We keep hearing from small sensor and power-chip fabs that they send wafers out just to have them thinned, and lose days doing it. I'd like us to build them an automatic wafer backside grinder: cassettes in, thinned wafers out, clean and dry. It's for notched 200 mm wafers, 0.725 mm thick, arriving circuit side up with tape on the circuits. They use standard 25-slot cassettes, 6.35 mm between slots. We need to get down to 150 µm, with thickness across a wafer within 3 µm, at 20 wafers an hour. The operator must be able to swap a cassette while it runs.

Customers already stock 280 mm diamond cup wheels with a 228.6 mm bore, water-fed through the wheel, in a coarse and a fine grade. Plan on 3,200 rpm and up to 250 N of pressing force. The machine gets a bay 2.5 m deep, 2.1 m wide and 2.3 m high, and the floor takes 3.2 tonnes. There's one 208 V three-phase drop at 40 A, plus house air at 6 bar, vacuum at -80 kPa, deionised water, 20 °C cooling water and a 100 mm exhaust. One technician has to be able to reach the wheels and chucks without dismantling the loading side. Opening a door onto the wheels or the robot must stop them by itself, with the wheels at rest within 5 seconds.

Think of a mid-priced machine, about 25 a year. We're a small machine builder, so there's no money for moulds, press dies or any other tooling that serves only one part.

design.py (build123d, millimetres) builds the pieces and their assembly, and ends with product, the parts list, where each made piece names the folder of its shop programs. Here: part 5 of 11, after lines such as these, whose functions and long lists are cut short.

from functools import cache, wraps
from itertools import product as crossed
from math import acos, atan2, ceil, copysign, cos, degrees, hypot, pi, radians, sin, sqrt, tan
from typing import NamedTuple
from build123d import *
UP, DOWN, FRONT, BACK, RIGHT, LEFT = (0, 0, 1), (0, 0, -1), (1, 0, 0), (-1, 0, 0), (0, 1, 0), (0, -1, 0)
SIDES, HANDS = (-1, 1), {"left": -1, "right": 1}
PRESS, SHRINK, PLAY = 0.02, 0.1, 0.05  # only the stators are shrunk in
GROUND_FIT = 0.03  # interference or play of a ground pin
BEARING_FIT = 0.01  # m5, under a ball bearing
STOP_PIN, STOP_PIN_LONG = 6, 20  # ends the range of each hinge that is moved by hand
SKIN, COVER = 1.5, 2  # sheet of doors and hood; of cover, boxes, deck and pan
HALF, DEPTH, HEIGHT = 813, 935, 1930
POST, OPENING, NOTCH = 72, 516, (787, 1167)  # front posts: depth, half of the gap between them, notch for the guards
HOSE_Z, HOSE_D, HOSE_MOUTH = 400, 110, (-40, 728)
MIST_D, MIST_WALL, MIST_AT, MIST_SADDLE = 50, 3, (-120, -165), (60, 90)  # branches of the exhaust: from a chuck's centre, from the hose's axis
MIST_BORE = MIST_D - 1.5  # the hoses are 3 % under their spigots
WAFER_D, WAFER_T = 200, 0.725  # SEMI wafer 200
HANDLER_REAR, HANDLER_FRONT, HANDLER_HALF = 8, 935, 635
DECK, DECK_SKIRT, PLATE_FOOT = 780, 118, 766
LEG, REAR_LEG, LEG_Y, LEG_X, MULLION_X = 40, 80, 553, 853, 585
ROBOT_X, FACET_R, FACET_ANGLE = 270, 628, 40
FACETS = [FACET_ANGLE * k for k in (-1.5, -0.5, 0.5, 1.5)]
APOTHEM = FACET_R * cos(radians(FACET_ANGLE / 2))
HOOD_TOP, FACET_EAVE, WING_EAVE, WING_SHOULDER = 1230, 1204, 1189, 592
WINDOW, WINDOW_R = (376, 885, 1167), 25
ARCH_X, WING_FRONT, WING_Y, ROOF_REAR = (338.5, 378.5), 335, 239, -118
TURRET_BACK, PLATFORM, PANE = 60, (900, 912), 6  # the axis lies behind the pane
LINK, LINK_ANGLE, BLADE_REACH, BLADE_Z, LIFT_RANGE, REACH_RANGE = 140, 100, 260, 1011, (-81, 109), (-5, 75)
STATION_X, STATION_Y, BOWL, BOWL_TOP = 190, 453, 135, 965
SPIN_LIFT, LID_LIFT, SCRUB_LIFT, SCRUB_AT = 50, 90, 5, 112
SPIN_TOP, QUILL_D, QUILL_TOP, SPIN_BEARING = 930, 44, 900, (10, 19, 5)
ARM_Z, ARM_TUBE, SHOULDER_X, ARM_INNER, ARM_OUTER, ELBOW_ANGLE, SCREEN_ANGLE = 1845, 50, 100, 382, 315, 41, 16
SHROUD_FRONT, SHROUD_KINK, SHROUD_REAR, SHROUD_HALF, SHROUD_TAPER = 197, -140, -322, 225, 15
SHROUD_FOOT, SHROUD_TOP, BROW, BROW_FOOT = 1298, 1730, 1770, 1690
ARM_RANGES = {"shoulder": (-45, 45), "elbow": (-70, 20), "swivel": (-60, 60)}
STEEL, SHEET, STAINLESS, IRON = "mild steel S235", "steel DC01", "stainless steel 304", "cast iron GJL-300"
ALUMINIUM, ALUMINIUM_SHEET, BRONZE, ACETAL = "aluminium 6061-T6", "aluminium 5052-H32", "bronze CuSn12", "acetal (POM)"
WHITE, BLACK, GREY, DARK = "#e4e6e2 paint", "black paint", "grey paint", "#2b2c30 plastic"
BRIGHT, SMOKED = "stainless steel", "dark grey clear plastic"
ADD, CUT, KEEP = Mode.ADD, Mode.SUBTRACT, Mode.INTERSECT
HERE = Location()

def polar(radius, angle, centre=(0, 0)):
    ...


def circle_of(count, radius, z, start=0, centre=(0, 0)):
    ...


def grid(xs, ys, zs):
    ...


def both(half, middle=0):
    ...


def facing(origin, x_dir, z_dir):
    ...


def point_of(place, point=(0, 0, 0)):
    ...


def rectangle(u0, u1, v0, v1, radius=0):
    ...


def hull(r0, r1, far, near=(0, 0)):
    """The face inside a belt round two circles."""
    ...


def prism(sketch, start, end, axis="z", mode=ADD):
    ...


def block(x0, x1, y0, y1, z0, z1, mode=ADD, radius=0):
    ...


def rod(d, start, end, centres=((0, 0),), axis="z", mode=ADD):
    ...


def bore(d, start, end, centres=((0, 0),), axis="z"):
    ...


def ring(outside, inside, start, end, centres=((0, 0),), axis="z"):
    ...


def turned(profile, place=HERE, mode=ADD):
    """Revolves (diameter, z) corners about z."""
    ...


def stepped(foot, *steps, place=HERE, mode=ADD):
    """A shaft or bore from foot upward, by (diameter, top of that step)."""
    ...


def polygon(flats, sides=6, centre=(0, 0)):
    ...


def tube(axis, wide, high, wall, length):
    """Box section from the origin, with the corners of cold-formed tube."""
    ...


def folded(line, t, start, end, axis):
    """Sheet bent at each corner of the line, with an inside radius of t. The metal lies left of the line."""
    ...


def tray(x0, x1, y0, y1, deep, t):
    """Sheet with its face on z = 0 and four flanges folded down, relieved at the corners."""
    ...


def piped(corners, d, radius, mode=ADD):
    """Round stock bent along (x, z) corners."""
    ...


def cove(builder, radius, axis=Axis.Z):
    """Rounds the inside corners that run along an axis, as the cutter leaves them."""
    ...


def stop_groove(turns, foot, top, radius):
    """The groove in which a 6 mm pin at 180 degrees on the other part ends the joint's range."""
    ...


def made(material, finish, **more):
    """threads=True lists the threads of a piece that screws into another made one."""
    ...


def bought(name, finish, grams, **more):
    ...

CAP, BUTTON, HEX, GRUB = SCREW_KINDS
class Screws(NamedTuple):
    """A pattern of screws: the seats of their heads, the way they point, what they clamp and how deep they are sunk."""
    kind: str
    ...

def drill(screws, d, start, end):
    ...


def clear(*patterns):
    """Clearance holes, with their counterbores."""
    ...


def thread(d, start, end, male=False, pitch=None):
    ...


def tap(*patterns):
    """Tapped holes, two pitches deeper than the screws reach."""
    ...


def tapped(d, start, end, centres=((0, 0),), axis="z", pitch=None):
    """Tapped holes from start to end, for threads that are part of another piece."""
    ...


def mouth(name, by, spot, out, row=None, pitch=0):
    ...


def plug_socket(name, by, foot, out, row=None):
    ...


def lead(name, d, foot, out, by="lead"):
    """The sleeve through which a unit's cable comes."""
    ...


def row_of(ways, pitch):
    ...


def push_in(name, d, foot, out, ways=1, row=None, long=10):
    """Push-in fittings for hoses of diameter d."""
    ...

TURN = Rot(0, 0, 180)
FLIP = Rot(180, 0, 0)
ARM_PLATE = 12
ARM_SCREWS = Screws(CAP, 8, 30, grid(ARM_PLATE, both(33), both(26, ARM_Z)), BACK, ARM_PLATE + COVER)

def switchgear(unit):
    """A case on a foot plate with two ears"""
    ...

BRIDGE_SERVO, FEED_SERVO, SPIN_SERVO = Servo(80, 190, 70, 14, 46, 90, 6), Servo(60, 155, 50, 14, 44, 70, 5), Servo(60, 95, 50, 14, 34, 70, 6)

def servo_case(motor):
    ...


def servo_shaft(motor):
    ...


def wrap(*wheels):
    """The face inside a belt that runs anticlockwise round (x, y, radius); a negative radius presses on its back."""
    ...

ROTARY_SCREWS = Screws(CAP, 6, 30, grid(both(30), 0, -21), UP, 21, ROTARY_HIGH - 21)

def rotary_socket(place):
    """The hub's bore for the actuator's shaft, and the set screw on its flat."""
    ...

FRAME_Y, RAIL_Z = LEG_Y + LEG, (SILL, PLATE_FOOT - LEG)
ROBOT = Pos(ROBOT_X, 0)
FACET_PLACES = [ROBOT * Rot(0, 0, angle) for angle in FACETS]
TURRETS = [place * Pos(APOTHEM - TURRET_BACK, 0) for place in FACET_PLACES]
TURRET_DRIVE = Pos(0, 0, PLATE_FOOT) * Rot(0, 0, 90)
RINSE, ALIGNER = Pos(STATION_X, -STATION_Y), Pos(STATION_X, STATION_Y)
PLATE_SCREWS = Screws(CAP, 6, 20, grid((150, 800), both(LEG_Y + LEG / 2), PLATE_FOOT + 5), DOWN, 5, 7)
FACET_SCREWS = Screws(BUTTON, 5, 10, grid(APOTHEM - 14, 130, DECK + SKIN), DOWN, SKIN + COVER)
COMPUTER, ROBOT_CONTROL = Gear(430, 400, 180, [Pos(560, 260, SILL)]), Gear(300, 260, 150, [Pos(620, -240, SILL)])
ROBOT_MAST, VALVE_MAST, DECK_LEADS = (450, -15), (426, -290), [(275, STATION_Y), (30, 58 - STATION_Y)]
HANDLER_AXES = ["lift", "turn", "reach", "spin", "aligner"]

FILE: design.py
def deck_holes(foot, top):
    bore(ROBOT_CAN + 2, foot, top, [(ROBOT_X, 0)])
    bore(38, foot, top, [point_of(place) for place in TURRETS])
    bore(QUILL_D + 4, foot, top, [point_of(RINSE)])
    bore(MIST_D + 2, foot, top, [point_of(RINSE, BOWL_VENT)])
    bore(26, foot, top, DECK_LEADS[:1])
    bore(20, foot, top, [DECK_LEADS[1], point_of(RINSE, SPRAY), point_of(RINSE, BOWL_DRAIN)])


def deck_screws():
    return [FACET_SCREWS.moved(*FACET_PLACES), ROBOT_SCREWS.moved(ROBOT), BOWL_SCREWS.moved(RINSE), ALIGNER_SCREWS.moved(ALIGNER)]

@made(ALUMINIUM, "aluminium")
def make_top_plate():
    with BuildPart() as plate:
        block(HANDLER_REAR + 4, LEG_X + LEG, *both(FRAME_Y), PLATE_FOOT, DECK - COVER, radius=6)
        deck_holes(PLATE_FOOT, DECK)
        bore(SCRUB_SHAFT + 4, PLATE_FOOT, DECK, [point_of(RINSE * SCRUB)])
        bore(30, PLATE_FOOT + SCRUB_SCREWS.grip, DECK, [point_of(RINSE * SCRUB)])
        clear(PLATE_SCREWS, LID_CYLINDER_SCREWS.moved(RINSE * LID_CYLINDER), SPIN_CYLINDER_SCREWS.moved(RINSE * SPIN_CYLINDER),
              SCRUB_SCREWS.moved(RINSE * SCRUB))
        tap(*deck_screws(), ROTARY_SCREWS.moved(*(place * TURRET_DRIVE for place in TURRETS)))
    return plate.part


@made(STAINLESS, BRIGHT)
def make_deck():
    with BuildPart() as deck:
        with Locations((0, 0, DECK)):
            tray(HANDLER_REAR - 6, HANDLER_FRONT, *both(HANDLER_HALF), DECK_SKIRT, COVER)
        for side in SIDES:
            block(0, HANDLER_REAR, side * DOCK_TAB, side * HANDLER_HALF, 0, DECK, CUT)
        bore(MIST_D + 2 * MIST_WALL, 0, HANDLER_REAR, [DOCK_BEND[1:]], "x")  # the tab forks the mist hose behind its cuff
        block(0, HANDLER_REAR, *both(MIST_D / 2 + MIST_WALL - 0.7), 0, DOCK_BEND[2], CUT)
        deck_holes(PLATE_FOOT, DECK)
        bore(SCRUB_POST, PLATE_FOOT, DECK, [point_of(RINSE * SCRUB)])
        clear(*deck_screws(), LID_CYLINDER_SCREWS.moved(RINSE * LID_CYLINDER))
    return deck.part


@bought("industrial computer with motion controller, 208 V 300 W", "#cfc9b8 paint", 12000)
def make_computer():
    with BuildPart() as computer:
        switchgear(COMPUTER)
        sockets = {"mains": "C13", "bus": "RJ45", "host": "RJ45", "robot": "RJ45", "valves": "M12 4", "edge": "M8 4"}
        for (name, by), (y, _) in zip(sockets.items(), row_of(len(sockets), 50)):
            plug_socket(name, by, (45, y, COMPUTER.deep), UP, FRONT)
    return computer.part


@bought("five-axis servo controller, 208 V 400 W", GREY, 6000)
def make_robot_controller():
    with BuildPart() as controller:
        switchgear(ROBOT_CONTROL)
        for axis, (y, _) in zip(HANDLER_AXES, row_of(len(HANDLER_AXES), 40)):
            plug_socket(axis, "M17 8", (-30, y, ROBOT_CONTROL.deep), UP)
        plug_socket("mains", "C13", (30, -40, ROBOT_CONTROL.deep), UP, FRONT)
        plug_socket("bus", "RJ45", (30, 40, ROBOT_CONTROL.deep), UP, FRONT)
    return controller.part


# ---------------------------------------------------------------- hood

ARCH = [(HANDLER_HALF, DECK), (HANDLER_HALF, WING_EAVE), (WING_SHOULDER, HOOD_TOP), (-WING_SHOULDER, HOOD_TOP), (-HANDLER_HALF, WING_EAVE)]
ARCH_RUNS = [Vector(0, *end) - Vector(0, *start) for start, end in zip(ARCH, ARCH[1:])]
FACET_SHOULDER, FACET_LIP = APOTHEM - 20, APOTHEM - 44
ROOF_BAR = 25
WING_WINDOW, WING_SKYLIGHT = (53, 294, 890, 1171), (-45, 305, 278, 560)
WING_HINGES = [Pos(x, 0, HOOD_TOP) for x in (-60, 270)]
WING_PIN, WING_BAR, WING_RIB = 4, 16, (5, 22)


def wing_screws(side, skin=0):
    return Screws(BUTTON, 4, 12, grid(both(18), side * 17, 2), DOWN, 2 + skin)


def turret_wall(angle):
    """The facet at this angle: mitred to its neighbours, or cut off at the arch."""
    slope, (wide, foot, top) = tan(radians(FACET_ANGLE / 2)), WINDOW
    line = [(APOTHEM - 24, DECK), (APOTHEM, DECK), (APOTHEM, FACET_EAVE), (FACET_SHOULDER, HOOD_TOP), (FACET_LIP, HOOD_TOP)]
    with BuildPart() as wall:
        folded(line, SKIN, *both((APOTHEM - SKIN) * slope), "y")
        prism([(0, 0), (FACET_R, -FACET_R * slope), (FACET_R, FACET_R * slope)], DECK, HOOD_TOP, mode=KEEP)
        with Locations(Rot(0, 0, -angle)):
            block(0, ARCH_X[1] - ROBOT_X, *both(HALF), DECK, HOOD_TOP, CUT)
        prism(rectangle(*both(wide / 2), foot, top, WINDOW_R), APOTHEM - 5, APOTHEM, "x", CUT)
        clear(FACET_SCREWS)
    return wall.part


@made(SHEET, WHITE)
def make_turret_wall():
    return turret_wall(FACETS[1])


@made(SHEET, WHITE)
def make_left_turret_wall():
    return turret_wall(FACETS[0])


@made(SHEET, WHITE)
def make_right_turret_wall():
    return turret_wall(FACETS[3])


def arch_member(k):
    """The k-th length of the arch: 40 x 30 tube, mitred to its neighbours."""
    wide, deep, long = ARCH_X[1] - ARCH_X[0], 30, ARCH_RUNS[k].length
    foot, head = (deep * tan(radians(ARCH_RUNS[k].get_angle(ARCH_RUNS[n]) / 2)) for n in (max(k - 1, 0), k + 1))
    with BuildPart() as member:
        tube("z", wide, deep, SKIN, long)
        prism([(0, 0), (deep, foot), (deep, long - head), (0, long)], 0, wide, "x", KEEP)
    return member.part


def arch_places(k):
    member = facing(((ARCH_X[1] - ARCH_X[0]) / 2, *ARCH[k]), BACK, ARCH_RUNS[k])
    return [Pos(sum(ARCH_X) / 2, 0) * turn * member for turn in (TURN, HERE)]


@made(STEEL, WHITE)
def make_arch_jamb():
    return arch_member(0)


@made(STEEL, WHITE)
def make_arch_knee():
    return arch_member(1)


@made(STEEL, WHITE)
def make_arch_beam():
    return arch_member(2)


@made(STEEL, WHITE)
def make_roof_bar():
    with BuildPart() as bar:
        with Locations((ROOF_REAR, -ROOF_BAR / 2, HOOD_TOP - ROOF_BAR)):
            tube("x", ROOF_BAR, ROOF_BAR, 2, ARCH_X[0] - ROOF_REAR)
        tap(wing_screws(0).moved(*WING_HINGES))
    return bar.part


CENTRE_HALF = WING_Y - 17 - ROOF_BAR / 2


@made(SHEET, WHITE)
def make_centre_roof():
    with BuildPart() as roof:
        with Locations((0, 0, HOOD_TOP)):
            tray(ROOF_REAR, ARCH_X[0], *both(CENTRE_HALF), 18, SKIN)
        block(*WING_SKYLIGHT[:2], *both(CENTRE_HALF - 25), HOOD_TOP - SKIN, HOOD_TOP, CUT, WINDOW_R)
    return roof.part


@made("PC", SMOKED)
def make_centre_pane():
    with BuildPart() as pane:
        block(WING_SKYLIGHT[0] - 12, WING_SKYLIGHT[1] + 12, *both(CENTRE_HALF - 13), -4, 0, radius=WINDOW_R)
    return pane.part


@made("PC", SMOKED)
def make_hood_pane():
    reach = (FACET_SHOULDER - 5) / cos(radians(FACET_ANGLE / 2))
    with BuildPart() as pane:
        prism([polar(reach, k * FACET_ANGLE) for k in range(-2, 3)], -PANE, 0)
        block(0, ARCH_X[1] - ROBOT_X + 0.5, *both(FACET_R), -PANE, 0, CUT)
    return pane.part


def skylight(side, lap=0):
    rear, front, inner, outer = WING_SKYLIGHT
    corners = [(rear - lap, inner - lap), (front + lap, inner - lap), (front + lap, outer + lap), (90 - lap / 2, outer + lap), (rear - lap, 425 + lap / 2)]
    return [(x, side * y, WINDOW_R) for x, y in corners]


def operator_door(side):
    line = [(HANDLER_HALF - 16, DECK), (HANDLER_HALF, DECK), (HANDLER_HALF, WING_EAVE), (WING_SHOULDER, HOOD_TOP), (WING_Y + 3, HOOD_TOP)]
    cheek = OPENING - 12
    cabinet = [(HANDLER_REAR, HALF), (HANDLER_REAR, cheek + HANDLER_REAR), (ROOF_REAR, cheek + ROOF_REAR), (ROOF_REAR, HALF)]
    with BuildPart() as door:
        folded(line, SKIN, ROOF_REAR, WING_FRONT, "x")
        prism(cabinet, DECK, HOOD_TOP, mode=CUT)
        block(HANDLER_REAR, HANDLER_REAR + 6, 562, 590, HOOD_TOP - 5, HOOD_TOP, CUT)  # the door sensor's flag
        folded([(HANDLER_REAR + 8, HOOD_TOP), (HANDLER_REAR, HOOD_TOP), (HANDLER_REAR, HOOD_TOP - 52)], SKIN, 564, 588, "y")
        prism(rectangle(*WING_WINDOW, WINDOW_R), HANDLER_HALF - 5, HANDLER_HALF, "y", CUT)
        prism(skylight(1), HOOD_TOP - 5, HOOD_TOP, mode=CUT)
        if side < 0:
            mirror(about=Plane.XZ, mode=Mode.REPLACE)
        clear(wing_screws(side, SKIN).moved(*WING_HINGES).moved(Pos(0, side * WING_Y)))
    return door.part


@made(SHEET, WHITE)
def make_left_operator_door():
    return operator_door(-1)


@made(SHEET, WHITE)
def make_right_operator_door():
    return operator_door(1)


@made(STEEL, WHITE)
def make_wing_bar():
    """Takes both hinges' screws, and leads their torque into the rib."""
    with BuildPart() as bar:
        block(ROOF_REAR, WING_FRONT - WING_RIB[0], *both(WING_BAR / 2), HOOD_TOP - SKIN - WING_BAR, HOOD_TOP - SKIN)
        tapped(4, HOOD_TOP - SKIN, HOOD_TOP - SKIN - WING_BAR, wing_screws(0).moved(*WING_HINGES).seats)
    return bar.part


@made(STEEL, WHITE)
def make_wing_rib():
    """Stiffens an operator door's front edge from hinge to foot."""
    (thick, deep), side, top = WING_RIB, HANDLER_HALF - SKIN, HOOD_TOP - SKIN
    with BuildPart() as rib:
        folded([(side, DECK + 2 * SKIN), (side, WING_EAVE - 1, 5), (WING_SHOULDER - 1, top, 5), (WING_Y + 3, top)], deep, *both(thick / 2), "x")
    return rib.part


@made("PC", SMOKED)
def make_side_pane():
    rear, front, foot, top = WING_WINDOW
    with BuildPart() as pane:
        prism(rectangle(rear - 12, front + 12, foot - 12, top + 12, WINDOW_R), *both(2), "y")
    return pane.part


@made("PC", SMOKED)
def make_skylight_pane():
    with BuildPart() as pane:
        prism(skylight(1, 12), *both(2))
    return pane.part


@bought("torque hinge 60, 7 N m, with a stop at 90 degrees", BRIGHT, 60)
def make_wing_hinge_base():
    with BuildPart() as leaf:
        block(*both(38), -26, -4.5, 0, 2)
        for side in SIDES:
            prism([(-16, 2), (-4.5, 2), (WING_PIN, 10), (WING_PIN, 15), (0, 15)], side * 30.5, side * 38, "x")
            block(side * 10.2, side * 30, -5, 0, 0, 2)
            rod(2 * WING_PIN, side * 10.2, side * 30, [(0, WING_PIN)], "x")
        rod(4 - PLAY, *both(11), [(0, WING_PIN)], "x")
        clear(wing_screws(-1))
    return leaf.part


@bought("torque hinge 60, 7 N m, with a stop at 90 degrees", BRIGHT, 45)
def make_wing_hinge_leaf():
    with BuildPart() as leaf:
        block(*both(30), 4.5, 26, 0, 2)
        block(*both(10), 0, 10, 0, 2 * WING_PIN)
        block(*both(10), 4, 10, 0, 2 * WING_PIN + 0.5)
        ring(2 * WING_PIN, 4, *both(10), [(0, WING_PIN)], "x")
        clear(wing_screws(1))
    return leaf.part


# ---------------------------------------------------------------- turrets

BRACKET_FACE, BRACKET_T = TURRET_BACK - PANE, 8
KNOB_SCREWS = Screws(CAP, 6, 13, grid(TURRET_BACK, both(98), (904, 952)), BACK, PANE)
CASSETTE_X, NEST, NEST_LEAD = -66, 4, 3
NEST_BARS, NEST_GUIDES = (8.3, 26, 60, 11), (117.5, 131, 24, 11)  # inner and outer face, half length, height
NEST_PLACE = Pos(CASSETTE_X, 0, PLATFORM[1])


@made(ALUMINIUM, GREY)
def make_turret_post():
    with BuildPart() as post:
        rod(36, PLATE_FOOT + 13, PLATFORM[0])
        rotary_socket(TURRET_DRIVE)
    return post.part


@made(ALUMINIUM, GREY)
def make_cassette_platform():
    side = [(BRACKET_FACE - BRACKET_T, 85), (-35, 132, 8), (-125, 132, 8), (-150, 95, 8)]
    with BuildPart() as platform:
        prism([*side, *((x, -y, *r) for x, y, *r in side[::-1])], *PLATFORM)
        with Locations(NEST_PLACE):  # two bars take the H-bar of a 200 mm cassette, two guides its flanks
            block(*both(28), *both(131), 0, NEST, radius=4)
            for s, ((inner, outer, half, high), axis) in crossed(SIDES, ((NEST_BARS, "y"), (NEST_GUIDES, "x"))):
                section = [(inner, NEST), (outer, NEST), (outer, high), (inner + NEST_LEAD, high), (inner, high - NEST_LEAD)]
                prism([(s * u, z) for u, z in section], -half, half, axis)
    return platform.part


@made(ALUMINIUM, "#c9c9cc paint")
def make_pane_bracket():
    side = [(110, 892, 10), (110, 962, 8), (88, 976, 6), (62, 976, 6), (34, 928, 8)]
    with BuildPart() as bracket:
        prism([*side, *((-y, z, r) for y, z, r in side[::-1])], BRACKET_FACE - BRACKET_T, BRACKET_FACE, "x")
        tap(KNOB_SCREWS)
    return bracket.part


@made("PC", SMOKED)
def make_turret_pane():
    wide, foot, top = WINDOW
    with BuildPart() as pane:
        prism(rectangle(*both(wide / 2 - 2), foot + 2, top - 2, WINDOW_R - 2), BRACKET_FACE, TURRET_BACK, "x")
        clear(KNOB_SCREWS)
    return pane.part


@bought("nylon thumb screw M6x13", "white plastic", 2, material="PA6")
def make_pane_knob():
    with BuildPart() as knob:
        turned([(0, -13), (6, -13), (6, 0), (16, 0), (16, 7, 2), (0, 7)])
        thread(6, (0, 0, 0), (0, 0, -13), male=True)
    return knob.part


@bought("wafer cassette 200 mm, 25 slots", "black plastic", 520, material="PP", prop=True)
def make_cassette():
    side = [(-84, 117), (20, 117), (106, 50), (106, 36), (88, 36), (64, 72), (30, 92), (-84, 92)]
    with BuildPart() as carrier:  # wafer slots 200: 25 at 6.35, the first 25.4 from the H-bar face
        for s in SIDES:
            prism([(x, s * y) for x, y in side], 0, 203)
        block(*both(8), *both(100), 0, 10)
        block(20, 50, *both(90), 195, 203)
        with Locations(*grid(0, 0, [25.4 + 6.35 * k for k in range(25)])):
            prism([(-90, -101), (101, -101, 101), (101, 101, 101), (-90, 101)], *both(0.85), mode=CUT)
    return carrier.part


# ---------------------------------------------------------------- robot

ROBOT_CAN, ROBOT_BASE, CARRIAGE, COLUMN_BORE, COLUMN_Z = 210, (400, 412, 415), (564, 600), 90, (602, 616, 900, 918)
UPPER_ARM, FOREARM = (920, 925, 944, 952), (954, 960, 976, 980)  # foot, floor, rim, top of the lid
ROBOT_RODS, LIFT_BUSH, LIFT_AXIS = grid(0, both(76), 0), 26, Pos(-72, 0)
LIFT_BUSH_FOOT = CARRIAGE[1] - 68  # double bushes, as they alone keep the carriage from tilting out of the rods' plane
SUN, ELBOW_PULLEY, ELBOW_SUN = 72, 35.7, 17.6
TEETH = {SUN: 76, ELBOW_PULLEY: 38, ELBOW_SUN: 19}  # for 3M belts
JOINT_PIN, VANE_SHAFT, TUBE_HOLE_X = 10, 6, 106  # three tubes leave the upper arm there, and climb through the elbow's pin
ELBOW_PIN = JOINT_PIN + BEARING_FIT  # the forearm hangs on the fit of its bearings
IDLER, IDLER_THROW, UPPER_IDLER, FORE_IDLER = 19, 1.5, (70, 23.8), (70, 9.4)  # the throw takes up 0.6 of belt each way
SUN_TEETH, TOOTH_GROOVE = (927.5, 937.5), 1.8
SUCTION, FOIL = (71, 215), 0.3  # ends of the vacuum channel in the blade; its cover
SHOULDER = Rot(0, 0, LINK_ANGLE)
ELBOW = SHOULDER * Pos(LINK, 0) * Rot(0, 0, -2 * LINK_ANGLE)
WRIST = ELBOW * Pos(LINK, 0) * Rot(0, 0, LINK_ANGLE)
FLIPPER = facing((25, 0, BLADE_Z), RIGHT, FRONT)
ROBOT_SCREWS = Screws(CAP, 8, 30, circle_of(3, 119, DECK + 10), DOWN, 12)
ROD_TOP_SCREWS = Screws(CAP, 8, 30, [(x, y, DECK + 10) for x, y, _ in ROBOT_RODS], DOWN, 13)
ROD_FOOT_SCREWS = Screws(CAP, 8, 30, [(x, y, ROBOT_BASE[0]) for x, y, _ in ROBOT_RODS], UP, 15)
LIFT_MOTOR_SCREWS = Screws(CAP, 5, 20, grid(0, both(36), ROBOT_BASE[0] - 6), UP, 6)
LIFT_NUT_SCREWS = Screws(CAP, 3, 10, grid(0, both(16), CARRIAGE[0] - 5), UP, 5)
TURN_SCREWS = Screws(CAP, 5, 20, circle_of(3, 45, CARRIAGE[0] - 8), UP, 8)
FOOT_SCREWS = Screws(CAP, 5, 20, circle_of(3, 17, COLUMN_Z[1]), DOWN, 14)
REACH_SCREWS = Screws(CAP, 4, 30, circle_of(3, 25, COLUMN_Z[2] + 20), DOWN, 20, 20)
SHOULDER_SCREWS = Screws(BUTTON, 4, 12, circle_of(3, 9, UPPER_ARM[3] - 4.5), DOWN, 3.5, 4.5)
UPPER_LID_SCREWS = Screws(CAP, 3, 10, [*grid(0, both(45), UPPER_ARM[3] - 4), *grid(LINK, both(27), UPPER_ARM[3] - 4)], DOWN, 4, 4)
FORE_LID_SCREWS = Screws(CAP, 3, 10, [(0, 27, FOREARM[3]), (LINK, -27, FOREARM[3])], DOWN, 4)
BLADE_SCREWS = Screws(CAP, 3, 10, grid(78, both(11), BLADE_Z + 1), DOWN, 2)
FLIP_SCREW = Screws(GRUB, 5, 6, [(45, 0, BLADE_Z + 9)], DOWN, 0)
SUCTION_PLUG = Screws(GRUB, 5, 6, [(90, 0, BLADE_Z - 5)], BACK, 0)


def column_screws(foot):
    return [Screws(BUTTON, 4, 12, [(0, side * 50, foot + 7)], (0, -side, 0), 5) for side in SIDES]


def joint_screws(top):
    return Screws(CAP, 3, 10, circle_of(3, 13.75, top + 2.5), DOWN, 2.5, 3.5)


def grooves(d):
    """The centres of a pulley's tooth grooves."""
    return circle_of(TEETH[d], d / 2 - 0.3, 0)


def vane_screws(grip, sunk):
    return Screws(CAP, 3, 10, grid(both(11), 0, grip), DOWN, grip, sunk)


@made(ALUMINIUM, "aluminium")
def make_robot_flange():
    with BuildPart() as flange:
        stepped(DECK - 3, (ROBOT_CAN - 12, DECK), (262, DECK + 10))
        bore(102, DECK - 3, DECK + 10)
        clear(ROBOT_SCREWS, ROD_TOP_SCREWS)
    return flange.part


@made(ALUMINIUM, "aluminium")
def make_robot_can():
    with BuildPart() as can:
        ring(ROBOT_CAN, ROBOT_CAN - 10, ROBOT_BASE[1], DECK)
    return can.part


@made(ALUMINIUM, "aluminium")
def make_robot_base():
    with BuildPart() as base:
        stepped(ROBOT_BASE[0], (ROBOT_CAN, ROBOT_BASE[1]), (ROBOT_CAN - 12, ROBOT_BASE[2]))
        bore(42, ROBOT_BASE[0], ROBOT_BASE[2], [point_of(LIFT_AXIS)])
        bore(84, ROBOT_BASE[0], ROBOT_BASE[2])  # the turn motor dips through it
        clear(ROD_FOOT_SCREWS)
        tap(LIFT_MOTOR_SCREWS.moved(LIFT_AXIS))
    return base.part


@made("hardened shaft steel", "chrome")
def make_robot_rod():
    with BuildPart() as guide:
        rod(16, ROBOT_BASE[2], DECK - 3)
        tap(*(screws.seen_from(Pos(*ROBOT_RODS[0])) for screws in (ROD_TOP_SCREWS, ROD_FOOT_SCREWS)))
    return guide.part


@bought("slit clamp collar 16 x 30 x 12", "blackened steel", 45)
def make_stop_collar():
    with BuildPart() as collar:
        ring(30, 16 - PRESS, 0, 12)
        block(0, 15, *both(0.8), 0, 12, CUT)
    return collar.part


@bought("double linear ball bush 16 x 26 x 68", "steel", 115)
def make_ball_bush():
    with BuildPart() as bush:
        ring(LIFT_BUSH + PRESS, 16.03, LIFT_BUSH_FOOT, CARRIAGE[1])
    return bush.part


@made(ALUMINIUM, "aluminium")
def make_robot_carriage():
    with BuildPart() as carriage:
        ring(194, 54, *CARRIAGE)
        bore(LIFT_BUSH, *CARRIAGE, ROBOT_RODS)
        bore(24.5, *CARRIAGE, [point_of(LIFT_AXIS)])
        tap(TURN_SCREWS, LIFT_NUT_SCREWS.moved(LIFT_AXIS))
    return carriage.part


LIFT_UNIT = "ball screw actuator 12 x 5, servo 100 W with brake and encoder"


@bought(LIFT_UNIT, BLACK, 800)
def make_robot_lift_motor():
    face = ROBOT_BASE[0]
    with BuildPart() as case:
        block(*both(22), *both(42), face - 6, face, radius=4)
        block(*both(20), *both(20), face - 120, face, radius=4)
        bore(12 + PLAY, face - 30, face)
        clear(LIFT_MOTOR_SCREWS)
        lead("motor", 6, (0, -20, face - 105), LEFT)
    return case.part


@bought(LIFT_UNIT, "steel", 320)
def make_robot_lift_screw():
    with BuildPart() as screw:
        rod(12, ROBOT_BASE[0] - 29.9, 720)
    return screw.part


@bought(LIFT_UNIT, "steel", 110)
def make_robot_lift_nut():
    with BuildPart() as nut:
        stepped(CARRIAGE[0] - 5, (40, CARRIAGE[0]), (24, CARRIAGE[0] + 26))
        bore(12 + PLAY, CARRIAGE[0] - 5, CARRIAGE[1])
        clear(LIFT_NUT_SCREWS)
    return nut.part


@bought("strain wave servo actuator 80, 50:1, 9 N m, hollow shaft, with output bearing and spring-set brake 9 N m", BLACK, 1350)
def make_robot_turn_motor():
    with BuildPart() as case:
        stepped(470, (78, CARRIAGE[0] - 8), (100, CARRIAGE[0]))
        bore(50 + PLAY, 530, CARRIAGE[0])
        clear(TURN_SCREWS)
        bore(16, 470, 530)
        lead("motor", 6, (20, 0, 470), DOWN)
    return case.part


@bought("strain wave servo actuator 80, 50:1, 9 N m, hollow shaft, with output bearing and spring-set brake 9 N m", "steel", 400)
def make_robot_turn_hub():
    with BuildPart() as hub:
        ring(50, 16, 530.1, COLUMN_Z[0])
        tap(FOOT_SCREWS)
    return hub.part


@made(ALUMINIUM, "aluminium")
def make_robot_column_foot():
    with BuildPart() as foot:
        ring(COLUMN_BORE - PLAY, 16, *COLUMN_Z[:2])
        clear(FOOT_SCREWS)
        tap(*column_screws(COLUMN_Z[0]))
    return foot.part


@made(ALUMINIUM, "aluminium")
def make_robot_column():
    with BuildPart() as column:
        rod(100, COLUMN_Z[0], COLUMN_Z[3] - 4)
        stepped(COLUMN_Z[0], (COLUMN_BORE, COLUMN_Z[1]), (88, COLUMN_Z[2] - 0.5), (COLUMN_BORE, COLUMN_Z[3]), mode=CUT)  # the cap seats on the rim alone
        clear(*column_screws(COLUMN_Z[0]), *column_screws(COLUMN_Z[2]))
    return column.part


@made(ALUMINIUM, "aluminium")
def make_robot_column_cap():
    with BuildPart() as cap:  # its top is the shoulder's fixed pulley
        stepped(COLUMN_Z[2], (COLUMN_BORE - PLAY, COLUMN_Z[3] - 4), (100, COLUMN_Z[3]), (SUN, SUN_TEETH[1]))
        bore(31, COLUMN_Z[2], SUN_TEETH[1])
        bore(TOOTH_GROOVE, *SUN_TEETH, grooves(SUN))
        clear(REACH_SCREWS)
        tap(*column_screws(COLUMN_Z[2]))
    return cap.part


@bought("strain wave servo actuator 60, 50:1, 4 N m, with output bearing, spring-set brake 4 N m and three air passages", BLACK, 800)
def make_robot_reach_motor():
    with BuildPart() as case:
        rod(62, 770, COLUMN_Z[2])
        bore(30 + PLAY, 870, COLUMN_Z[2])
        tap(REACH_SCREWS)
        lead("motor", 6, (0, 7, 770), DOWN)
        push_in("air", 3, (0, -7, 770), DOWN, 3, FRONT)
    return case.part


@bought("strain wave servo actuator 60, 50:1, 4 N m, with output bearing, spring-set brake 4 N m and three air passages", "steel", 250)
def make_robot_reach_hub():
    with BuildPart() as hub:
        rod(30, 870.1, UPPER_ARM[2])
        tap(SHOULDER_SCREWS)
        block(13, 15, *both(8), UPPER_ARM[2] - 6, UPPER_ARM[2], CUT)
        mouth("air", "fitting", (13, 0, UPPER_ARM[2] - 3.2), FRONT, RIGHT, 3)
    return hub.part


@made(ALUMINIUM, "aluminium")
def make_upper_arm():
    foot, floor, rim, _ = UPPER_ARM
    with BuildPart() as arm:
        prism(hull(50, 32, (LINK, 0)), foot, rim)
        prism(hull(40, 22, (LINK, 0)), floor, rim, mode=CUT)
        bore(SUN + 2, foot, floor)
        bore(14, foot, floor, [(TUBE_HOLE_X, 0)])
        bore(ELBOW_PIN - GROUND_FIT, foot, floor, [(LINK, 0)])
        bore(IDLER + 5, floor, rim, [UPPER_IDLER])
        tapped(4, floor, foot, [(UPPER_IDLER[0] + IDLER_THROW, UPPER_IDLER[1])])
        tap(UPPER_LID_SCREWS)
    return arm.part


@made("steel C45", "steel")
def make_elbow_pin():
    with BuildPart() as pin:
        ring(ELBOW_PIN, 6, 0, 55)
    return pin.part


@made(ALUMINIUM, "aluminium")
def make_upper_arm_lid():
    with BuildPart() as lid:
        prism(hull(50, 32, (LINK, 0)), *UPPER_ARM[2:])
        bore(38, *UPPER_ARM[2:], [(LINK, 0)])
        clear(SHOULDER_SCREWS, UPPER_LID_SCREWS)
    return lid.part


@made(ALUMINIUM, "aluminium")
def make_forearm():
    foot, floor, rim, _ = FOREARM
    with BuildPart() as arm:
        prism(hull(32, 32, (LINK, 0)), foot, rim)
        prism(hull(22, 22, (LINK, 0)), floor, rim, mode=CUT)
        bore(14, foot, floor)
        bore(JOINT_PIN - GROUND_FIT, foot, floor, [(LINK, 0)])
        clear(joint_screws(foot))
        tapped(4, floor, foot, [(FORE_IDLER[0] + IDLER_THROW, FORE_IDLER[1])])
        tap(FORE_LID_SCREWS)
    return arm.part


@made(ALUMINIUM, "aluminium")
def make_forearm_lid():
    with BuildPart() as lid:
        prism(hull(32, 32, (LINK, 0)), *FOREARM[2:])
        bore(38, *FOREARM[2:], [(LINK, 0)])
        bore(8, *FOREARM[2:])
        clear(FORE_LID_SCREWS)
    return lid.part


@made(ALUMINIUM, "aluminium")
def make_joint_pulley():
    with BuildPart() as wheel:
        rod(ELBOW_PULLEY, 0, 28)
        stepped(0, (19 - PRESS / 2, 5), (16, 20), (19 - PRESS / 2, 28), mode=CUT)
        bore(TOOTH_GROOVE, 0, 28, grooves(ELBOW_PULLEY))
        tap(joint_screws(28))
    return wheel.part


@made(ALUMINIUM, "aluminium")
def make_elbow_sun():
    with BuildPart() as wheel:
        ring(ELBOW_SUN, ELBOW_PIN - GROUND_FIT, FOREARM[1] + 2, FOREARM[1] + 14)
        bore(TOOTH_GROOVE, *FOREARM[1:3], grooves(ELBOW_SUN))
    return wheel.part


@bought("sealed ball bearing 6800-2RS, 10 x 19 x 5", "steel", 2)
def make_joint_bearing_inner():
    with BuildPart() as race:
        ring(12.9, 10, 0, 5)
    return race.part


@bought("sealed ball bearing 6800-2RS, 10 x 19 x 5", "steel", 4)
def make_joint_bearing_outer():
    with BuildPart() as race:
        ring(19, 12.9 + PLAY, 0, 5)
    return race.part


TENSIONER = "eccentric belt tensioner 19 x 11 on ball bearings, throw 1.5, with clamp screw M4"


@bought(TENSIONER, "blackened steel", 9)
def make_tensioner_hub():
    with BuildPart() as hub:
        stepped(0, (13, 2), (10, 13))
        prism(polygon(12), 13, 15.5)
        rod(4, -5, 0, [(IDLER_THROW, 0)])
        prism(polygon(3, centre=(IDLER_THROW, 0)), 13, 15.5, mode=CUT)
        thread(4, (IDLER_THROW, 0, 0), (IDLER_THROW, 0, -5), male=True)
    return hub.part


@bought(TENSIONER, "steel", 14)
def make_tensioner_roller():
    with BuildPart() as roller:
        ring(IDLER, 10 + PLAY, 2 + PLAY, 13 - PLAY)
    return roller.part


def arm_belt(sun, idler, floor, t=1.3):
    with BuildPart() as loop:
        for more, mode in ((t, ADD), (0, CUT)):
            prism(wrap((0, 0, sun / 2 + more), (LINK, 0, ELBOW_PULLEY / 2 + more), (*idler, more - t - IDLER / 2)), floor + 3, floor + 12, mode=mode)
    return loop.part


@bought("timing belt 456-3M-9", "black rubber", 6, material="rubber")
def make_upper_arm_belt():
    return arm_belt(SUN, UPPER_IDLER, UPPER_ARM[1])


@bought("timing belt 369-3M-9", "black rubber", 5, material="rubber")
def make_forearm_belt():
    return arm_belt(ELBOW_SUN, FORE_IDLER, FOREARM[1])


@made(ALUMINIUM, "aluminium")
def make_wrist_bracket():
    foot = FOREARM[1] + 29
    with BuildPart() as bracket:
        prism([(-22, -20, 12), (31, -20), (31, 20), (-22, 20, 12)], foot, foot + 6)
        prism([(-20, foot), (20, foot), (20, BLADE_Z + 16, 10), (-20, BLADE_Z + 16, 10)], 25, 31, "x")
        bore(10, 25, 31, [(0, BLADE_Z)], "x")
        clear(joint_screws(foot), vane_screws(2.5, 3.5).moved(FLIPPER))
    return bracket.part


@bought("air vane actuator 30, 0.3 N m, with hollow shaft and set stops", "aluminium", 60)
def make_vane_actuator():
    with BuildPart() as case:
        rod(30, -42, 0)
        bore(6 + PLAY, -25, 0)
        tap(vane_screws(2.5, 0))
        push_in("air", 2, (0, 15, -25), RIGHT, 3, UP, 6)  # the middle one leads into the hollow shaft
    return case.part


@bought("air vane actuator 30, 0.3 N m, with hollow shaft and set stops", BRIGHT, 12)
def make_vane_shaft():
    with BuildPart() as shaft:
        ring(VANE_SHAFT, 2, -24.9, 28)
    return shaft.part


@made(ALUMINIUM, "aluminium")
def make_blade_holder():
    with BuildPart() as holder:
        block(33, 90, *both(18), *both(9, BLADE_Z), radius=3)
        block(64, 90, *both(18), BLADE_Z - 1, BLADE_Z + 9, CUT)
        bore(VANE_SHAFT, 33, 60, [(0, BLADE_Z)], "x")
        tapped(FLIP_SCREW.d, BLADE_Z + 9, BLADE_Z, FLIP_SCREW.seats)
        drill(SUCTION_PLUG, SUCTION_PLUG.d, 0, 36)
        tap(SUCTION_PLUG)
        bore(2.5, BLADE_Z - 5, BLADE_Z, [(SUCTION[0], 0)])
        tap(BLADE_SCREWS)
    return holder.part


def suction_channel(half):
    return hull(half, half, (SUCTION[1], 0), (SUCTION[0], 0))


@made("ceramic Al2O3", "#e9e4d6 plastic")
def make_blade():
    side = [(64, 18), (170, 18, 30), (205, 38, 30), (BLADE_REACH + 45, 38, 6), (BLADE_REACH + 45, 23, 6), (BLADE_REACH - 25, 23, 22)]
    with BuildPart() as blade:  # end effector for wafer slots 200
        prism([*side, *((x, -y, *r) for x, y, *r in side[::-1])], *both(1, BLADE_Z))
        prism(suction_channel(1.5), BLADE_Z - 1, BLADE_Z, mode=CUT)
        prism(suction_channel(4), BLADE_Z - 1, BLADE_Z - 1 + FOIL, mode=CUT)
        stepped(BLADE_Z - 1, (2, BLADE_Z + 0.7), (24, BLADE_Z + 1), place=Pos(SUCTION[1], 0), mode=CUT)
        clear(BLADE_SCREWS)
    return blade.part


@made(STAINLESS, BRIGHT)
def make_blade_foil():
    with BuildPart() as foil:
        prism(suction_channel(3.8), BLADE_Z - 1, BLADE_Z - 1 + FOIL)
        bore(2.5, BLADE_Z - 1, BLADE_Z, [(SUCTION[0], 0)])
    return foil.part


# ---------------------------------------------------------------- pre-aligner and rinse station

ALIGNER_TOP = 941
ALIGNER_MOTOR = Pos(0, 0, ALIGNER_TOP - 10)
ALIGNER_SCREWS = Screws(CAP, 6, 20, grid(both(24), -55, DECK + 10), DOWN, 12)
EDGE_SCREWS = Screws(CAP, 5, 20, grid(0, (95, 120), ALIGNER_TOP - 10), UP, 10)
BOWL_SCREWS = Screws(CAP, 6, 20, [(BOWL + 10, -90, DECK + 10), (-BOWL - 10, -90, DECK + 10), (0, BOWL + 10, DECK + 10)], DOWN, 12)  # outside the wet floor
SPIN_CYLINDER, LID_CYLINDER = Pos(-72, 0, PLATE_FOOT) * FLIP, Pos(-BOWL - 23, 0, DECK)
SPIN_CYLINDER_SCREWS = Screws(CAP, 6, 20, grid(0, both(15), -5), UP, 5, 7)
LID_CYLINDER_SCREWS = Screws(CAP, 6, 30, grid(0, both(15), -14), UP, 14)
SPIN_PLATE = PLATE_FOOT - 2 * SPIN_LIFT - 63
SPIN_MOTOR = Pos(0, 0, SPIN_PLATE - 10)
SPIN_SCREW = Screws(GRUB, 5, 6, [(13, 0, SPIN_PLATE + 14)], BACK, -1)
SPIN_CHUCK_SCREW = Screws(GRUB, 5, 6, [(SPIN_BEARING[0] / 2 + 6, 0, QUILL_TOP + 13)], BACK, -6)
QUILL_SCREWS = SPIN_SERVO.screws(30, 20)
SCRUB = Pos(SCRUB_AT, SCRUB_AT, PLATE_FOOT)
SCRUB_SCREWS, SCRUB_TOP = vane_screws(2.5, 9.5), SPIN_TOP + 20 - PLATE_FOOT  # lowered, the sponge ends 1 under the chuck's face
SCRUB_ARM_SCREWS = Screws(CAP, 3, 10, grid(0, both(4), SCRUB_TOP + 3), DOWN, 3, 3)
SCRUB_SHAFT, SCRUB_FLAT = 8, 3
SCRUB_SET_SCREW = Screws(GRUB, 5, 6, [(SCRUB_FLAT + 6, 0, 22)], BACK, 0)
SCRUB_POST, SCRUB_REACH = 18, round(SCRUB_AT * sqrt(2))
SPRAY, BOWL_DRAIN, BOWL_VENT = (-60, 112), (110, -60), (20, 92)
DOCK_BEND, DOCK_TAB = (60, 0, RAIL_Z[1] - 29), 70  # where the bowl's mist hose turns under the cross rail; half the deck's tab that holds it
VENT_RUN = Vector(*point_of(RINSE, BOWL_VENT)) - Vector(*DOCK_BEND[:2])

VENT_ANGLE = degrees(atan2(VENT_RUN.Y, VENT_RUN.X))


@made(ALUMINIUM, "aluminium")
def make_aligner_stand():
    with BuildPart() as stand:
        prism([(-70, DECK), (75, DECK), (75, ALIGNER_TOP - 10, 11), (130, ALIGNER_TOP - 10), (130, ALIGNER_TOP), (-36, ALIGNER_TOP),
               (-36, ALIGNER_TOP - 10), (45, ALIGNER_TOP - 10, 11), (45, DECK + 10, 11), (-70, DECK + 10)], *both(36), "x")
        bore(SPIN_SERVO.pilot, ALIGNER_TOP - 10, ALIGNER_TOP)
        clear(ALIGNER_SCREWS, EDGE_SCREWS, SPIN_SERVO.screws(20, 10).moved(ALIGNER_MOTOR))
    return stand.part


@made("PEEK", "#b9a88c plastic")
def make_aligner_chuck():
    with BuildPart() as chuck:
        stepped(17, (28, 38), (40, 44))
        stepped(17, (SPIN_SERVO.shaft, SPIN_SERVO.reach), (4, 43.5), (34, 44), mode=CUT)
        tapped(5, 14, 0, [(0, 22)], "x")
    return chuck.part


@bought("through-beam line sensor for the wafer's edge, 24 V 2 W", "black plastic", 110)
def make_edge_sensor():
    with BuildPart() as sensor:
        prism([(80, ALIGNER_TOP), (130, ALIGNER_TOP), (130, 1025), (80, 1025), (80, 1003), (108, 1003), (108, 960), (80, 960)], *both(16), "x")
        tap(EDGE_SCREWS)
        lead("lead", 4, (16, 118, ALIGNER_TOP + 25), FRONT)
    return sensor.part


def plate_screws(top):
    return Screws(CAP, 5, 20, grid(0, both(18), top + 10), DOWN, 10)


def guided_body(long, stroke, screws, ports):
    with BuildPart() as body:
        block(*both(21), *both(46), 0, long, radius=3)
        bore(16 + PLAY, 2, long, grid(0, both(32), 0))
        stepped(long - stroke - 25, (20, long - 15), (10 + PLAY, long), mode=CUT)
        tap(screws)
        block(*both(12), 46, 64, 60, 76)
        foot = 68 + 8 * ports[2]
        push_in("air", 4, (-4, 58, foot), ports, 2, FRONT)
        lead("sensors", 4, (8, 58, foot), ports, "screw")
    return body.part


def guided_plate(long, stroke, out):
    with BuildPart() as plate:
        block(*both(19), *both(45), long + out, long + out + 10, radius=3)
        rod(16, out + 5, long + out, grid(0, both(32), 0))
        stepped(long - stroke - 25 + out, (20 - PLAY, long - stroke - 15 + out), (10, long + out))
        tap(plate_screws(long + out + 10))
    return plate.part


@bought("guided air cylinder 20 x 50 with reed switches", "aluminium", 900)
def make_spin_lift_body():
    return guided_body(SPIN_LIFT + 53, SPIN_LIFT, SPIN_CYLINDER_SCREWS, UP)


@bought("guided air cylinder 20 x 50 with reed switches", "steel", 550)
def make_spin_lift_slide():
    return guided_plate(SPIN_LIFT + 53, SPIN_LIFT, SPIN_LIFT)


@bought("guided air cylinder 20 x 90 with reed switches", "aluminium", 1400)
def make_lid_lift_body():
    return guided_body(BOWL_TOP - DECK - 10, LID_LIFT, LID_CYLINDER_SCREWS, DOWN)


@bought("guided air cylinder 20 x 90 with reed switches", "steel", 800)
def make_lid_lift_slide():
    return guided_plate(BOWL_TOP - DECK - 10, LID_LIFT, 0)


@made(ALUMINIUM, "aluminium")
def make_spin_motor_plate():
    with BuildPart() as plate:
        block(-95, 36, *both(36), 0, 10, radius=5)
        bore(SPIN_SERVO.pilot, 0, 10)
        clear(SPIN_SERVO.screws(20, 10), plate_screws(PLATE_FOOT - SPIN_PLATE).moved(SPIN_CYLINDER).seen_from(SPIN_MOTOR))
    return plate.part


@bought("hollow-shaft servo motor 60, 208 V 200 W, 0.64 N m", BLACK, 950)
def make_spin_motor():
    return servo_case(SPIN_SERVO)


@bought("hollow-shaft servo motor 60, 208 V 200 W, 0.64 N m", "steel", 80)
def make_spin_motor_shaft():
    return servo_shaft(SPIN_SERVO)


@made(ALUMINIUM, "aluminium")
def make_spin_quill():
    """Stands in the motor's pilot bore, and carries a bearing just under the chuck."""
    _, seat, wide = SPIN_BEARING
    land = QUILL_TOP - wide - 4
    with BuildPart() as quill:
        stepped(SPIN_PLATE - 5, (SPIN_SERVO.pilot - PLAY, SPIN_PLATE), (82, SPIN_PLATE + 10), (QUILL_D, QUILL_TOP))
        stepped(SPIN_PLATE - 5, (30, SPIN_PLATE + 35), (21, land), (seat - 2, QUILL_TOP - wide), (seat - PRESS, QUILL_TOP), mode=CUT)
        turned([(0, land), (21, land), (0, land + 6)], mode=CUT)  # the drill's point
        bore(7, 0, QUILL_D / 2, [SPIN_SCREW.seats[0][1:]], "x")
        clear(QUILL_SCREWS.moved(SPIN_MOTOR))
    return quill.part


@made(STAINLESS, BRIGHT)
def make_spin_shaft():
    seat, _, wide = SPIN_BEARING
    with BuildPart() as shaft:
        stepped(SPIN_PLATE + 3, (26, SPIN_PLATE + 30), (19, QUILL_TOP - wide - 5), (seat + 2.5, QUILL_TOP - wide), (seat + BEARING_FIT, QUILL_TOP),
                (seat - GROUND_FIT, SPIN_TOP - 5))
        stepped(SPIN_PLATE + 3, (SPIN_SERVO.shaft, SPIN_PLATE + 25), (4, SPIN_TOP), mode=CUT)
        tapped(5, 13, 0, [SPIN_SCREW.seats[0][1:]], "x")
    return shaft.part


@made(ALUMINIUM, "aluminium")
def make_spin_chuck():
    """Backs the thinned wafer out to its edge, against the sponge. Its skirt laps the standpipe."""
    skirt, (x, y, z) = QUILL_TOP - 15, SPIN_CHUCK_SCREW.seats[0]
    with BuildPart() as chuck:
        stepped(skirt, (68, SPIN_TOP - 6), (WAFER_D - 6, SPIN_TOP))
        stepped(skirt, (QUILL_D + 16, QUILL_TOP + 3), (SPIN_BEARING[0], SPIN_TOP - 5), (6, SPIN_TOP), mode=CUT)
        for angle in range(0, 180, 60):  # vacuum channels
            prism(hull(2, 2, polar(85, angle), polar(-85, angle)), SPIN_TOP - 1, SPIN_TOP, mode=CUT)
        tapped(SPIN_CHUCK_SCREW.d, x + 6, 0, [(y, z)], "x")
        bore(7, x + 6, 34, [(y, z)], "x")
    return chuck.part


@made("PP", "#cdb79a plastic")
def make_bowl_floor():
    with BuildPart() as floor:
        block(*both(BOWL), *both(BOWL), DECK, DECK + 10)
        for x, y, _ in BOWL_SCREWS.seats:
            block(*both(16, x), *both(16, y), DECK, DECK + 10, radius=5)
        bore(QUILL_D + 4, DECK, DECK + 10)
        bore(SCRUB_POST + 2, DECK, DECK + 10, [(SCRUB_AT, SCRUB_AT)])
        bore(MIST_D + 0.2, DECK, DECK + 10, [BOWL_VENT])
        tapped(12, DECK + 10, DECK, [SPRAY], pitch=1)
        bore(8, DECK, DECK + 10, [BOWL_DRAIN])
        tapped(16, DECK, DECK + 6, [BOWL_DRAIN], pitch=1)
        mouth("drain", "fitting", (*BOWL_DRAIN, DECK + 10), DOWN)
        clear(BOWL_SCREWS)
    return floor.part


@bought("flat-jet rinse lance 160, PVDF, M12 x 1, for hose 8", "white plastic", 30)
def make_rinse_lance():
    with BuildPart() as lance:
        stepped(-10, (12, 0), (16, 8), (10, 160))
        bore(4, -10, 156)
        bore(1.5, 0, 5, [(0, 153)], "x")
        thread(12, (0, 0, 0), (0, 0, -10), male=True, pitch=1)
        mouth("water", "fitting", (0, 0, -10), DOWN)
    return lance.part


@made("PP", "#cdb79a plastic")
def make_bowl_wall():
    """One of four flat strips, each of which butts on the next."""
    with BuildPart() as wall:
        block(-BOWL, BOWL - 8, BOWL - 8, BOWL, DECK + 10, BOWL_TOP)
    return wall.part


@made("PP", "#cdb79a plastic")
def make_bowl_standpipe():
    """The land at its top steadies and wipes the quill."""
    with BuildPart() as pipe:
        rod(QUILL_D + 12, DECK + 10, QUILL_TOP)
        stepped(DECK + 10, (QUILL_D + 2, QUILL_TOP - 20), (QUILL_D + 0.2, QUILL_TOP), mode=CUT)
    return pipe.part


@made("PP", "#cdb79a plastic")
def make_scrub_standpipe():
    with BuildPart() as pipe:
        ring(SCRUB_POST + 7, SCRUB_POST + 2, DECK + 10, PLATE_FOOT + SCRUB_TOP - 2)
    return pipe.part


@bought("suction hose 50 x 520 with moulded docking cuff and elbow", "black rubber", 330, material="rubber EPDM")
def make_bowl_mist_hose():
    """Its cuff covers the mouth of the cabinet's exhaust hose when the handler is docked."""
    (face, axis), (x, y, z), half = HOSE_MOUTH, DOCK_BEND, VENT_RUN.length / 2
    runs = [(Rot(90, 0, 0), [(face + 4 - x, 0), (0, 0), polar(half, -VENT_ANGLE)], 70),
            (Rot(0, 0, VENT_ANGLE), [(half, 0), (2 * half, 0), (2 * half, PLATE_FOOT - 3 - z)], 33)]
    with BuildPart() as hose:
        rod(HOSE_D + 6, face, face + 4, [(y, axis)], "x")
        rod(MIST_D + 4 * MIST_WALL, face, face + 4, [(y, z)], "x")
        bore(MIST_D - 2 * MIST_WALL, face, face + 4, [(y, z)], "x")
        for (d, mode), (turn, way, radius) in crossed(((MIST_D + 2 * MIST_WALL, ADD), (MIST_BORE, CUT)), runs):
            with Locations(Pos(*DOCK_BEND) * turn):
                piped(way, d, radius, mode)
    return hose.part


SWING_LIFT = "air swing-lift actuator 40: 45 degrees, 0.5 N m, stroke 5, 60 N, with set stops and two sensors"


@bought(SWING_LIFT, "aluminium", 190)
def make_scrub_actuator():
    with BuildPart() as case:
        rod(40, -72, 0)
        stepped(-60, (25, -20 + SCRUB_LIFT), (SCRUB_SHAFT + PLAY, 0), mode=CUT)
        tap(vane_screws(2.5, 0))
        push_in("air", 4, (0, 0, -72), DOWN, 4, FRONT)
        lead("sensors", 4, (0, 13, -72), DOWN)
    return case.part


@bought(SWING_LIFT, "aluminium", 50)
def make_scrub_piston():
    """Rises without turning, and holds the vane that swings the shaft."""
    with BuildPart() as piston:
        rod(25 - PLAY, -60, -20)
        bore(SCRUB_SHAFT + PLAY, -50, -20)
    return piston.part


@bought(SWING_LIFT, BRIGHT, 30)
def make_scrub_shaft():
    with BuildPart() as shaft:
        rod(SCRUB_SHAFT, -49.9, 28)
        block(SCRUB_FLAT, SCRUB_SHAFT, *both(SCRUB_SHAFT), 14, 28, CUT)
    return shaft.part


@made("PP", "#cdb79a plastic")
def make_bowl_lid():
    with BuildPart() as lid:
        block(*both(BOWL), *both(BOWL), BOWL_TOP, BOWL_TOP + 10, radius=5)
        block(-BOWL - 42, 0, *both(45), BOWL_TOP, BOWL_TOP + 10, radius=5)
        clear(plate_screws(BOWL_TOP - DECK).moved(LID_CYLINDER))
    return lid.part


@made(STAINLESS, BRIGHT)
def make_scrub_post():
    with BuildPart() as post:
        stepped(4, (16, DECK + 1 - PLATE_FOOT), (SCRUB_POST, SCRUB_TOP))
        bore(SCRUB_SHAFT, 4, 30)
        tapped(SCRUB_SET_SCREW.d, SCRUB_POST / 2, -SCRUB_POST / 2, [SCRUB_SET_SCREW.seats[0][1:]], "x")
        tap(SCRUB_ARM_SCREWS)
    return post.part


@made(STAINLESS, BRIGHT)
def make_scrub_arm():
    with BuildPart() as arm:
        prism(hull(13.5, 8, (0, -SCRUB_REACH)), SCRUB_TOP, SCRUB_TOP + 6)  # its hub roofs the standpipe
        tapped(6, SCRUB_TOP, SCRUB_TOP + 6, [(0, -SCRUB_REACH)])
        clear(SCRUB_ARM_SCREWS)
    return arm.part


@bought("sponge pencil brush 22, M6", "white plastic", 6)
def make_scrub_brush():
    with BuildPart() as brush:
        stepped(-21, (18, -10), (22, 0), (6, 6))
        thread(6, (0, 0, 0), (0, 0, 6), male=True)
    return brush.part


# ---------------------------------------------------------------- screen and its arm

INNER_ARM = Pos(SHOULDER_X, 0, ARM_Z)
OUTER_ARM = INNER_ARM * Pos(ARM_INNER, 0) * Rot(0, 0, ELBOW_ANGLE)
ELBOW_MIDDLE = ELBOW_ANGLE + sum(ARM_RANGES["elbow"]) / 2
ARM_END = OUTER_ARM * Pos(ARM_OUTER, 0)
SHROUD = ARM_END * Rot(0, 0, SCREEN_ANGLE - ELBOW_ANGLE) * Pos(0, 0, -ARM_Z)
KNUCKLE, TONGUE, STOP_R, HEAD_BACK = 55, 21, 20, 103  # pivot to tube; half thickness; radius of the stop pins; length of the head behind the swivel
CLEVIS, ARM_THREAD, STOP_DEEP = (-49, 21, 35), (24, 1.5), 4  # the fork's root, half width and half height
SWIVEL, SWIVEL_SEAT, ARM_PIN, ARM_WAY = 28, -62, 20, 18  # the cables run through the joints, between their pins
SWIVEL_STOP, HEAD_FOOT = 24, SHROUD_TOP + 10.1 - ARM_Z
FRICTION_WASHER, FRICTION_SEAT = (36, 29, 3), 2.6  # outside, bore and thickness; its recess leaves 12 % of squeeze
SWIVEL_SCREWS = Screws(BUTTON, 6, 12, circle_of(3, 34, SHROUD_TOP - 3), UP, 3)
CIRCLIP = (26.6, 1.6, SWIVEL_SEAT + 4)  # DIN 471 groove: diameter, width, foot
BUTTON_PLATE = (-176, 166, 1700, 1764)
BUTTON_Y, BUTTON_Z = range(-141, 124, 88), 1739
BUTTONS = [facing((SHROUD_FRONT + COVER, y, BUTTON_Z), RIGHT, FRONT) for y in BUTTON_Y]
PLATE_BUTTON_SCREWS = Screws(BUTTON, 4, 12, grid(SHROUD_FRONT + COVER, (-169, -5, 159), (1707, 1757)), BACK, COVER)
RISER_TOP = SHROUD_FOOT + 25
RISER_SCREWS = Screws(BUTTON, 5, 10, grid(-88, both(150), SHROUD_FOOT), UP, 3)
STAND_SCREWS = Screws(BUTTON, 5, 10, grid(70, both(60), RISER_TOP - COVER), UP, COVER)
SHROUD_T, MONITOR_PLACE = 3, Pos(0, 20)
SHROUD_NARROW = SHROUD_HALF - (SHROUD_KINK - SHROUD_REAR) * tan(radians(SHROUD_TAPER))


def clevis(reach, neck, middle=0):
    """middle: the angle at which the tongue stands halfway through its range."""
    root, half, top = CLEVIS
    nose = half - 1
    block(-reach, root, *both(neck), *both(ARM_TUBE / 2))
    prism([(root, -half), (nose, -half, nose), (nose, half, nose), (root, half)], *both(top))
    block(-33, nose, *both(half), *both(TONGUE + PLAY), CUT)
    for side in SIDES:
        tapped(ARM_THREAD[0], side * top, side * TONGUE, pitch=ARM_THREAD[1])
    bore(STOP_PIN - PRESS, 0, top, [polar(-STOP_R, middle)])
    bore(ARM_WAY, -reach, 0, axis="x")


@made(STEEL, GREY)
def make_arm_tongue():
    with BuildPart() as eye:
        rod(56, *both(TONGUE))
        block(0, KNUCKLE, *both(18), *both(TONGUE))
        block(KNUCKLE - 10, KNUCKLE, *both(ARM_TUBE / 2), *both(ARM_TUBE / 2))
        cove(eye, 6)
        bore(ARM_PIN, *both(TONGUE))
        block(-30, 26, *both(30), *both(ARM_WAY / 2), CUT)
        bore(ARM_WAY - 1, 0, KNUCKLE, axis="x")
        stop_groove(ARM_RANGES["shoulder"], TONGUE - STOP_DEEP - 1, TONGUE, STOP_R)
        bore(FRICTION_WASHER[0] + 1, -TONGUE, FRICTION_SEAT - TONGUE)
    return eye.part


@made(STEEL, BLACK)
def make_arm_plate():
    with BuildPart() as plate:
        prism(rectangle(*both(44), *both(38), 5), -SHOULDER_X, ARM_PLATE - SHOULDER_X, "x")
        clear(ARM_SCREWS.seen_from(INNER_ARM))
        bore(ARM_WAY, -SHOULDER_X, 0, axis="x")
    return plate.part


@made(STEEL, BLACK, threads=True)
def make_arm_bracket():
    root, neck, half = ARM_PLATE - SHOULDER_X, -64, CLEVIS[1]
    with BuildPart() as bracket:
        clevis(-neck, half)
        prism([(root, -ARM_TUBE / 2), (neck, -half), (neck, half), (root, ARM_TUBE / 2)], *both(36))  # tapered
        bore(ARM_WAY, root, neck, axis="x")
    return bracket.part
